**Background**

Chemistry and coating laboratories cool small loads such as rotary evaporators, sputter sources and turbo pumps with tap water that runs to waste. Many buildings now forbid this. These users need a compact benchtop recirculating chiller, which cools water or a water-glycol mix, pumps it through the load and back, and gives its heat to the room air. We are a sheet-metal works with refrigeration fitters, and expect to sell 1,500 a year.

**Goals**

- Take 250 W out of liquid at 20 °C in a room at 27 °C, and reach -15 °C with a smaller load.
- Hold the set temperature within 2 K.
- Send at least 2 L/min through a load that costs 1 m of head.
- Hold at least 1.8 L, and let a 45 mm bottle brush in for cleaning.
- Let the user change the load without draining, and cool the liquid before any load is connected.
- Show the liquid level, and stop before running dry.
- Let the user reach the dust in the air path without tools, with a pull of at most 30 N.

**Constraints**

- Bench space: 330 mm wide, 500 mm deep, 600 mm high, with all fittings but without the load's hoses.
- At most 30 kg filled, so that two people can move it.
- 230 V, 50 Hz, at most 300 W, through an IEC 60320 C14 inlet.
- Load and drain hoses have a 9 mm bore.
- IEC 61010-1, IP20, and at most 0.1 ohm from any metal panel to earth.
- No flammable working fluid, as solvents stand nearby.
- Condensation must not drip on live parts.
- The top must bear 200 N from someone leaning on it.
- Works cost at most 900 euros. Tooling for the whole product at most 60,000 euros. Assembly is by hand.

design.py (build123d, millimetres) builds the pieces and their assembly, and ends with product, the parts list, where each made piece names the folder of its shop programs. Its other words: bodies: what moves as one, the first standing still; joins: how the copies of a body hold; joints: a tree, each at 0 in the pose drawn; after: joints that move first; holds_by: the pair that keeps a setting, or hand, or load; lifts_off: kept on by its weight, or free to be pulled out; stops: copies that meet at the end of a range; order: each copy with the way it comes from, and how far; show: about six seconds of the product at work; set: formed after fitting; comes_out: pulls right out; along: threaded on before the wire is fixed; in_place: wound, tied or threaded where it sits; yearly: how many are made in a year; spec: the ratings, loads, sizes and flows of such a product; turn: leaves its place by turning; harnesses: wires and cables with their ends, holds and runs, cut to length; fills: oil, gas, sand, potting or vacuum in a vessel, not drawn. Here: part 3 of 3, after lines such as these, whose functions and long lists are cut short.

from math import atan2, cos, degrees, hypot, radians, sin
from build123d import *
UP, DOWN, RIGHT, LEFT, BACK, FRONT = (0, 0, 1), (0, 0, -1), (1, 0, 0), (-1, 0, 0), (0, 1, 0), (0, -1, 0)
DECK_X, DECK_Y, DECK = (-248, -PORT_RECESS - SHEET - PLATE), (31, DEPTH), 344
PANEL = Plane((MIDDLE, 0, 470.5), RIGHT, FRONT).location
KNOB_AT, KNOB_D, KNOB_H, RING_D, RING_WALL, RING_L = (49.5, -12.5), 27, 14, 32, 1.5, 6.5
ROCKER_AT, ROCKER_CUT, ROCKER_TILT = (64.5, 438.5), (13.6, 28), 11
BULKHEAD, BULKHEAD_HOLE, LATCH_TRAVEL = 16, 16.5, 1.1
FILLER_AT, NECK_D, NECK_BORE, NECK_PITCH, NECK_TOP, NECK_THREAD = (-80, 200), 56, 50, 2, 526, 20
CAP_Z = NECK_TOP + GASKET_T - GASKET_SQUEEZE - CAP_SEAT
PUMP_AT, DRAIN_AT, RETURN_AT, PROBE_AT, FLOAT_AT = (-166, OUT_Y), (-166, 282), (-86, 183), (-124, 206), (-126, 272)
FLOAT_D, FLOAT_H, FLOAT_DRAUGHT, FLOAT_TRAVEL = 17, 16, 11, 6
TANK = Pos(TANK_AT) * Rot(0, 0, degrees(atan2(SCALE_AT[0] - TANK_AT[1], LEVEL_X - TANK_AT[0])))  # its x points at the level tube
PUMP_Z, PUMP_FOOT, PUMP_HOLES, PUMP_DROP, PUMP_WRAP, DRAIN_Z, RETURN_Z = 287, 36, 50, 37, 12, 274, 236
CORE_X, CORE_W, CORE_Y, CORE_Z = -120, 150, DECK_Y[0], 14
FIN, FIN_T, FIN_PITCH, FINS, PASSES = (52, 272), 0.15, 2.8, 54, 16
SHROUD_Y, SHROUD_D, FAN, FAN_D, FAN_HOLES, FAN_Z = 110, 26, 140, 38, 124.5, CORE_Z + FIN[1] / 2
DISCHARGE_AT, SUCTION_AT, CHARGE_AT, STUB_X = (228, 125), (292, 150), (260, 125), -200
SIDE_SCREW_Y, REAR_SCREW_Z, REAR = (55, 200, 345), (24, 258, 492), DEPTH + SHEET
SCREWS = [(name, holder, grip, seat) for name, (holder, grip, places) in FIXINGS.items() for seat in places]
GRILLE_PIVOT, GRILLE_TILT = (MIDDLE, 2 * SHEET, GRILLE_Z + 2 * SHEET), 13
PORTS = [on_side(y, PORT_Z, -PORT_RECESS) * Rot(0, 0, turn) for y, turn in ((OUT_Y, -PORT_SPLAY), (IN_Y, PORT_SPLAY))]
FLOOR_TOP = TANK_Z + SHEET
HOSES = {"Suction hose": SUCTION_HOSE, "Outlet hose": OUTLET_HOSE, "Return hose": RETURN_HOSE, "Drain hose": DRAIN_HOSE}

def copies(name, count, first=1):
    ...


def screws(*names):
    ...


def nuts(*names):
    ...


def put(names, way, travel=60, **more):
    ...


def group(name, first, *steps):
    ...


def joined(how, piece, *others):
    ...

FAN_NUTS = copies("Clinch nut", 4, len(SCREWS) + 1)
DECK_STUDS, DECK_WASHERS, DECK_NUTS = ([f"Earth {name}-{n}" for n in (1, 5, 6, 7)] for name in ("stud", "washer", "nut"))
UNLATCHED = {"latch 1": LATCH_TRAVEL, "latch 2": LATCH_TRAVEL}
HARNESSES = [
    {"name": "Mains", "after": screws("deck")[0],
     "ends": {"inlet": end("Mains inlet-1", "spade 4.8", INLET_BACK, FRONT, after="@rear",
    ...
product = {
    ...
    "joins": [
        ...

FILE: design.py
        *joined("weld", "Tank shell-1", "Tank lid-1", *copies("Level stub", 2)), ["Return pipe-1", "Hose stub-3", "weld"],
        # Rigid polyurethane foams round the tank and bonds to it
        *[["Jacket-1", wall, "overmould"] for wall in ("Tank floor-1", "Tank shell-1", "Tank lid-1")],
        # The hairpins are expanded from inside into fins and end plates
        *[[plate, tube, "crimp"] for plate in ("Fin pack-1", "Left end plate-1", "Right end plate-1")
          for tube in copies("Hairpin", PASSES // 2)],
        # The laps are silver-brazed with a torch under nitrogen
        *[[f"Return bend-{n}", f"Hairpin-{n + k}", "solder"] for n in range(1, PASSES // 2) for k in (0, 1)],
        *joined("solder", "Compressor-1", "Discharge pipe-1", "Suction pipe-1", "Charging valve-1"),
        *joined("solder", "Drier-1", "Liquid pipe-1", "Capillary-1"),
        *joined("solder", "Evaporator-1", "Reducer-1", "Accumulator-1"), ["Suction pipe-1", "Accumulator-1", "solder"],
        ["Discharge pipe-1", "Hairpin-1", "solder"], ["Liquid pipe-1", f"Hairpin-{PASSES // 2}", "solder"],
        ["Capillary-1", "Reducer-1", "solder"],
        ["Drier clip-1", "Drier-1", "clamp"], ["Coil clip-1", "Capillary-1", "clamp"],
        # In the condenser's warm exhaust the skin of the insulation stays above the dew point
        ["Accumulator wrap-1", "Accumulator-1", "glue"], ["Float wrap-1", "Jacket-1", "glue"],
        ["Suction sleeve-1", "Suction pipe-1", "glue"], ["Inlet sleeve-1", "Evaporator-1", "glue"], ["Pump wrap-1", "Pump-1", "glue"],
        *[[f"{hose} sleeve-1", f"{hose}-1", "press"] for hose in HOSES], ["Bypass sleeve-1", "Bypass hose-1", "press"],
        # Cabinet and controller
        *joined("glue", "Magnet rail-1", *copies("Magnet", 2)),
        *joined("glue", "Bezel-1", "Face tape-1", "Light ring-1"), ["Face plate-1", "Face tape-1", "glue"],
        ["Level pane-1", "Cabinet-1", "glue"], ["Seam seal-1", "Left panel-1", "glue"],
        ["Grip-1", "Left panel-1", "snap"], ["Grip-2", "Cabinet-1", "snap"],
        *joined("glue", "Display board-1", *copies("Touch key", 3)),
        *joined("solder", "Display board-1", "Display-1", "Encoder-1"),
        ["Level scale-1", "Cabinet-1", "glue"], ["Probe-1", "Probe pocket-1", "glue"],
        ["Knob-1", "Encoder shaft-1", "press"], ["Cap gasket-1", "Cap-1", "press"],
        ["Mains switch-1", "Cabinet-1", "snap"], ["Mains inlet-1", "Rear panel-1", "snap"],
        *joined("press", "Suction hose-1", "Hose stub-1", "Pump-1"),
        *joined("press", "Outlet hose-1", "Pump-1", "Coupling-1"),
        *joined("press", "Return hose-1", "Coupling-2", "Hose stub-3"),
        *joined("press", "Drain hose-1", "Hose stub-2", "Drain valve-1"),
        *joined("press", "Bypass hose-1", *copies("Elbow", 2)),
        *[[f"Level elbow-{n}", tube, "press"] for n in (1, 2) for tube in (f"Level stub-{n}", "Level tube-1")],
        *[[clip, f"{hose}-1", "clamp"] for n, hose in enumerate((*HOSES, "Bypass hose")) for clip in copies("Hose clamp", 2, 2 * n + 1)],
    ],
    "joints": [
        {"name": "knob", "type": "hinge", "on": "frame", "moves": "knob", "at": (PANEL * Pos(KNOB_AT)).position, "axis": BACK,
         "holds_by": ["Encoder-1", "Encoder shaft-1"]},
        {"name": "rocker", "type": "hinge", "on": "frame", "moves": "rocker", "at": [2, *ROCKER_AT], "axis": BACK,
         "range": [0, 2 * ROCKER_TILT], "holds_by": ["Mains switch-1", "Rocker-1"]},
        {"name": "cap", "type": "screw", "on": "frame", "moves": "cap", "at": [*FILLER_AT, CAP_Z], "axis": UP,
         "pitch": NECK_PITCH, "range": [0, 2880], "comes_out": True},
        # The grille tilts off its magnets, and then lifts out of the sill
        {"name": "grille", "type": "hinge", "on": "frame", "moves": "grille", "at": GRILLE_PIVOT, "axis": RIGHT,
         "range": [0, GRILLE_TILT], "lifts_off": True, "holds_by": ["Magnet-1", "Grille-1"]},
        # The coupling's own spring returns each latch
        *[{"name": f"latch {n}", "type": "slide", "on": "frame", "moves": f"latch {n}", "at": (port * Pos(0, 0, 15.5)).position,
           "axis": -Plane(port).y_dir, "range": [0, LATCH_TRAVEL], "holds_by": [f"Coupling-{n}", f"Coupling latch-{n}"]}
          for n, port in enumerate(PORTS, 1)],
        # Each elbow also swivels and pulls out by itself, and its valves then shut
        {"name": "bypass", "type": "slide", "on": "frame", "moves": "bypass", "at": PORTS[0].position, "axis": RIGHT,
         "range": [0, 40], "comes_out": True, "after": UNLATCHED, "holds_by": ["Coupling latch-1", "Elbow-1"]},
        {"name": "fan", "type": "hinge", "on": "frame", "moves": "rotor", "at": [CORE_X, SHROUD_Y, FAN_Z], "axis": BACK},
        {"name": "drain", "type": "hinge", "on": "frame", "moves": "drain", "at": [DRAIN_AT[0], REAR + 15, DRAIN_Z], "axis": UP,
         "range": [0, 90], "holds_by": ["Drain valve-1", "Drain handle-1"]},
        {"name": "level", "type": "slide", "on": "frame", "moves": "float", "at": [*FLOAT_AT, FLOOR_TOP], "axis": UP,
         "range": [0, FLOAT_TRAVEL], "holds_by": "load"},
    ],
    "stops": [
        {"joint": "grille", "at": 0, "between": ["Grille-1", "Magnet-1"]},
        {"joint": "grille", "at": GRILLE_TILT, "between": ["Grille-1", "Cabinet-1"]},
        {"joint": "cap", "at": 0, "between": ["Cap gasket-1", "Neck-1"]},
    ],
    # Ear clips and the bypass sleeve are slid on before their hose is pushed home, and set at the step named
    "order": [
        {"put": ["Base-1"]}, put(nuts("feet"), UP), put(nuts("rear low"), FRONT), put(nuts("return"), RIGHT),
        put(copies("Mount stud", 4), DOWN), put(copies("Foot", 4), DOWN), put(screws("feet"), DOWN),
        group("left end", "Left end plate-1", put(nuts("left end"), UP)),
        group("right end", "Right end plate-1", put(nuts("right end"), UP)),
        group("shroud", "Shroud-1", put(nuts("shroud left"), RIGHT), put(nuts("shroud right"), LEFT), put(FAN_NUTS, FRONT)),
        group("condenser", "Fin pack-1", put("@left end", LEFT), put("@right end", RIGHT),
              put(copies("Hairpin", PASSES // 2), RIGHT, 200), put(copies("Return bend", PASSES // 2 - 1), LEFT),
              put("@shroud", BACK, 90), put(screws("shroud left"), LEFT), put(screws("shroud right"), RIGHT),
              put(["Fan-1", "Fan rotor-1"], BACK), put(copies("Fan screw, thread lock", 4), BACK)),
        put("@condenser", UP), put(screws("left end", "right end"), DOWN),
        group("compressor", "Compressor-1", put(copies("Rubber mount", 4), DOWN), put(copies("Mount sleeve", 4), DOWN)),
        put("@compressor", UP, 300), put(copies("Mount washer", 4), UP, 300), put(copies("Mount nut", 4), UP, 300),
        put(["Liquid pipe-1", "Suction pipe-1", "Charging valve-1"], LEFT, 120),
        {"put": ["Drier-1"], "path": [[0, 12, 0], [-40, 0, 0]]},
        {"put": ["Capillary-1"], "path": [[0, 10, 0], [0, 0, 280]]},
        put("Discharge pipe-1", LEFT, 80), put("Accumulator-1", UP, 80),
        *[step for n in range(1, 5) for step in (
            group(f"post {n}", f"Post-{n}", put(nuts(f"post {n}"), UP, 5), put(nuts(f"deck {n}"), DOWN, 5),
                  *([put(nuts("clips"), RIGHT)] if n == 1 else [])),
            put(f"@post {n}", UP, 340), put(screws(f"post {n}"), DOWN))],
        put(["Drier clip-1", "Coil clip-1"], LEFT), put(screws("clips"), LEFT),
        group("shell", "Tank shell-1", put(copies("Level stub", 2), Plane(TANK).x_dir)),
        group("lid", "Tank lid-1", put("Neck-1", UP)),
        group("gauge", "Level tube-1", put("Level elbow-1", DOWN), put("Level elbow-2", UP)),
        group("tank", "Tank floor-1", put([*copies("Hose stub", 3), *copies("Tank leg", 3), "Probe pocket-1", "Float boss-1"], DOWN),
              put("Return pipe-1", UP), put("Evaporator-1", UP, 120), put("@shell", UP, 80), put("@lid", UP), put("Reducer-1", DOWN),
              put("Jacket-1", UP, 200),  # poured as a liquid round the passivated tank
              put(["Float seal-1", "Probe-1"], DOWN, 100), put(["Float switch-1", "Float-1"], DOWN, 120),
              put("@gauge", Plane(TANK).x_dir), put("Neck seal-1", UP)),
        group("pump", "Pump bracket-1", put(nuts("pump"), FRONT), put(nuts("bracket"), DOWN, 110)),
        group("port plate", "Port plate-1", put("Earth stud-8", RIGHT)),
        group("ports", "Port bracket-1", put("@port plate", RIGHT), put("Earth washer-8", LEFT), put("Earth nut-8", LEFT),
              *[put([f"Coupling-{n}", f"Coupling latch-{n}"], RIGHT) for n in (1, 2)], put(copies("Bulkhead nut", 2), LEFT)),
        group("deck", "Deck-1", put([*DECK_STUDS, *copies("Tie mount", 2, 3), *copies("Standoff", 4)], DOWN),
              put(copies("Grommet", 2) + copies("Tie mount", 2), UP),
              put(nuts("baffle top"), BACK, 20), put(nuts("rear deck"), FRONT, 20), put(nuts("ports"), LEFT, 20),
              put("@pump", DOWN), put(screws("bracket"), UP), put("@tank", UP, 80),
              put(copies("Screw, thread lock", 3, len(SCREWS) + 1), DOWN, 120),
              put("Suction hose-1", DOWN, 120), put("Pump-1", DOWN, 120), put(screws("pump"), BACK, 240),
              {"put": copies("Hose clamp", 2), "along": "Suction hose-1"},
              put(["Power supply-1", "Power board-1"], UP, 200), put(copies("Small screw, thread lock", 4), UP, 200),
              put(copies("Small screw, thread lock", 2, 5), DOWN, 120), put(DECK_WASHERS, UP, 200)),
        put("@deck", UP, 140), put(screws("deck"), UP, 200), put(DECK_NUTS, UP, 200),
        put("@ports", RIGHT), put(screws("ports"), RIGHT), put(["Outlet hose-1", "Return hose-1"], BACK, 250),
        {"put": copies("Hose clamp", 2, 3), "along": "Outlet hose-1"}, {"put": copies("Hose clamp", 2, 5), "along": "Return hose-1"},
        {"put": ["Pump wrap-1", "Float wrap-1", "Accumulator wrap-1"], "in_place": "wound"},
        # These sleeves are slit, wrapped round their lines and glued shut
        {"put": ["Suction sleeve-1"], "along": "Suction pipe-1"}, {"put": ["Inlet sleeve-1"], "along": "Evaporator-1"},
        *[{"put": [f"{hose} hose sleeve-1"], "along": f"{hose} hose-1"} for hose in ("Suction", "Outlet", "Return")],
        group("baffle", "Baffle-1", {"put": nuts("baffle foot"), "path": [[0, 0, 10], [0, -40, 0]]}, put(nuts("strip"), BACK)),
        put("@baffle", UP, 540), put(screws("baffle top"), FRONT), put(screws("baffle foot"), DOWN),
        group("display", "Display board-1", put(["Encoder-1", "Encoder shaft-1"], FRONT), put(["Display-1", "Display light-1"], FRONT),
              put(copies("Touch key", 3), FRONT)),
        group("controller", "Bezel-1", put("Light ring-1", FRONT), put("Face tape-1", FRONT), put("Face plate-1", FRONT),
              put("@display", BACK), put(copies("Tapping screw", 4), BACK), put("Knob-1", FRONT)),
        group("top", "Top-1", put(nuts("rear top"), FRONT, 400)),
        group("cabinet", "Cabinet-1", put(nuts("cabinet"), UP, 520), put(nuts("rear right"), FRONT, 5),
              {"put": ["Earth stud-4"], "path": [[30, 0, 0], [0, 0, 100]]},
              put("Magnet rail-1", UP, 140), put("@top", UP), put("Level pane-1", LEFT, 230),
              put(copies("Magnet", 2), FRONT), put("@controller", FRONT),
              {"put": copies("Bezel screw", 4), "path": [[0, 50, 0], [-200, 0, 0]]},
              put("Level scale-1", RIGHT), put(["Mains switch-1", "Rocker-1"], RIGHT), put("Grip-2", RIGHT)),
        {"put": ["@cabinet"], "path": [[0, 0, 23], [10, 0, 0], [0, -8, 0], [30, 0, 0], [0, 0, 520]]},
        put(screws("cabinet"), DOWN), put(screws("return"), LEFT), put("Earth washer-4", LEFT), put("Earth nut-4", LEFT),
        put("Drain hose-1", BACK, 150),
        group("rear", "Rear panel-1", put("Earth stud-2", BACK), put("Mains inlet-1", BACK),
              put("Earth washer-2", FRONT), put("Earth nut-2", FRONT),
              put(["Drain valve-1", "Drain handle-1"], BACK), put("Bulkhead nut-3", FRONT)),
        put("@rear", BACK), {"put": copies("Hose clamp", 2, 7), "along": "Drain hose-1"},
        put(screws("rear right", "rear top", "rear deck", "rear low"), BACK), {"put": ["Drain hose sleeve-1"], "along": "Drain hose-1"},
        group("side", "Left panel-1", put(nuts("side"), UP, 5), put(nuts("rear left"), FRONT, 400),
              put("Earth stud-3", BACK), put("Front strip-1", FRONT), put("Grip-1", LEFT), put("Seam seal-1", RIGHT),
              *[{"put": [copy], "path": [[0, -20, 0], [60, 0, 0]]} for copy in ("Earth washer-3", "Earth nut-3")]),
        put("@side", LEFT), put(screws("side"), DOWN), put(screws("rear left"), BACK), put(screws("strip"), FRONT),
        put("Collar-1", UP), group("cap", "Cap-1", put("Cap gasket-1", DOWN)), put("@cap", UP),
        *[put(f"Elbow-{n}", RIGHT, aside={f"Coupling latch-{n}": Plane(port).y_dir * -LATCH_TRAVEL})
          for n, port in enumerate(PORTS, 1)],
        put("Bypass hose-1", DOWN, 350),
        {"put": copies("Hose clamp", 2, 9), "along": "Bypass hose-1"}, {"put": ["Bypass sleeve-1"], "along": "Bypass hose-1"},
        group("grille", "Grille-1", put("Pull-1", BACK)),
        {"put": ["@grille"], "turn": {"at": GRILLE_PIVOT, "axis": RIGHT, "angle": GRILLE_TILT - 2}, "path": [[0, -1, 8], [0, -60, 0]]},
    ],
    "harnesses": HARNESSES,
    # Below 5 C the water is half glycol, and the sealed pipes hold about 110 g of R134a
    "fills": [{"in": "Tank shell-1", "of": "water", "litres": 2.2}],
    "spec": {
        "size": [None, None, 532], "volts": 230, "watts": 250, "ip": 20, "range_c": [-20, 25], "bar": 0.3, "rpm": 2900,
        "wetted": ["Tank floor-1", "Tank shell-1", "Evaporator-1", "Return pipe-1", "Probe pocket-1", "Pump-1", "Level tube-1",
                   "Float boss-1", "Float switch-1", "Float-1", "Float seal-1", "Drain valve-1", "Drain handle-1", "Bypass hose-1",
                   *[f"{hose}-1" for hose in HOSES], *copies("Hose stub", 3),
                   *[copy for name in ("Level stub", "Level elbow", "Coupling", "Elbow") for copy in copies(name, 2)]],
        "meets": ["water", "ethylene glycol"],
        "mates": [["Mains inlet-1", "IEC 60320 C14"], ["Elbow-1", "hose barb 9"], ["Elbow-2", "hose barb 9"],
                  ["Drain valve-1", "hose barb 9"]],
        "loads": [{"in": "Hairpin-1", "bar": 25}, {"in": "Discharge pipe-1", "bar": 25}, {"in": "Evaporator-1", "bar": 12}],
        "flows": [
            {"of": "water", "bar": 0.3, "in": [*PUMP_AT, DECK], "out": [*RETURN_AT, DECK], "bore": 6},
            {"of": "water", "bar": 0.02, "in": [*DRAIN_AT, DECK], "out": [DRAIN_AT[0], REAR + 40, DRAIN_Z], "bore": 6,
             "open": {"drain": 90}, "shut": {"drain": 0}},
            {"of": "refrigerant R134a", "bar": 12, "in": [STUB_X, *DISCHARGE_AT], "out": [STUB_X, *SUCTION_AT], "bore": 0.6}],
    },
    "show": [
        {"move": {"rocker": 2 * ROCKER_TILT, **UNLATCHED}, "seconds": 0.3},
        {"move": {"cap": 2880, "grille": GRILLE_TILT, "bypass": 40}, "seconds": 1.3},
        {"move": {"cap": 0, "grille": 0, "bypass": 0, "level": FLOAT_TRAVEL}, "seconds": 1.3},
        {"move": {"rocker": 0, "latch 1": 0, "latch 2": 0}, "seconds": 0.3},
        {"light": True, "seconds": 0.5},
        {"move": {"knob": 300, "fan": 2160}, "seconds": 2.3, "steady": True},
    ],
}
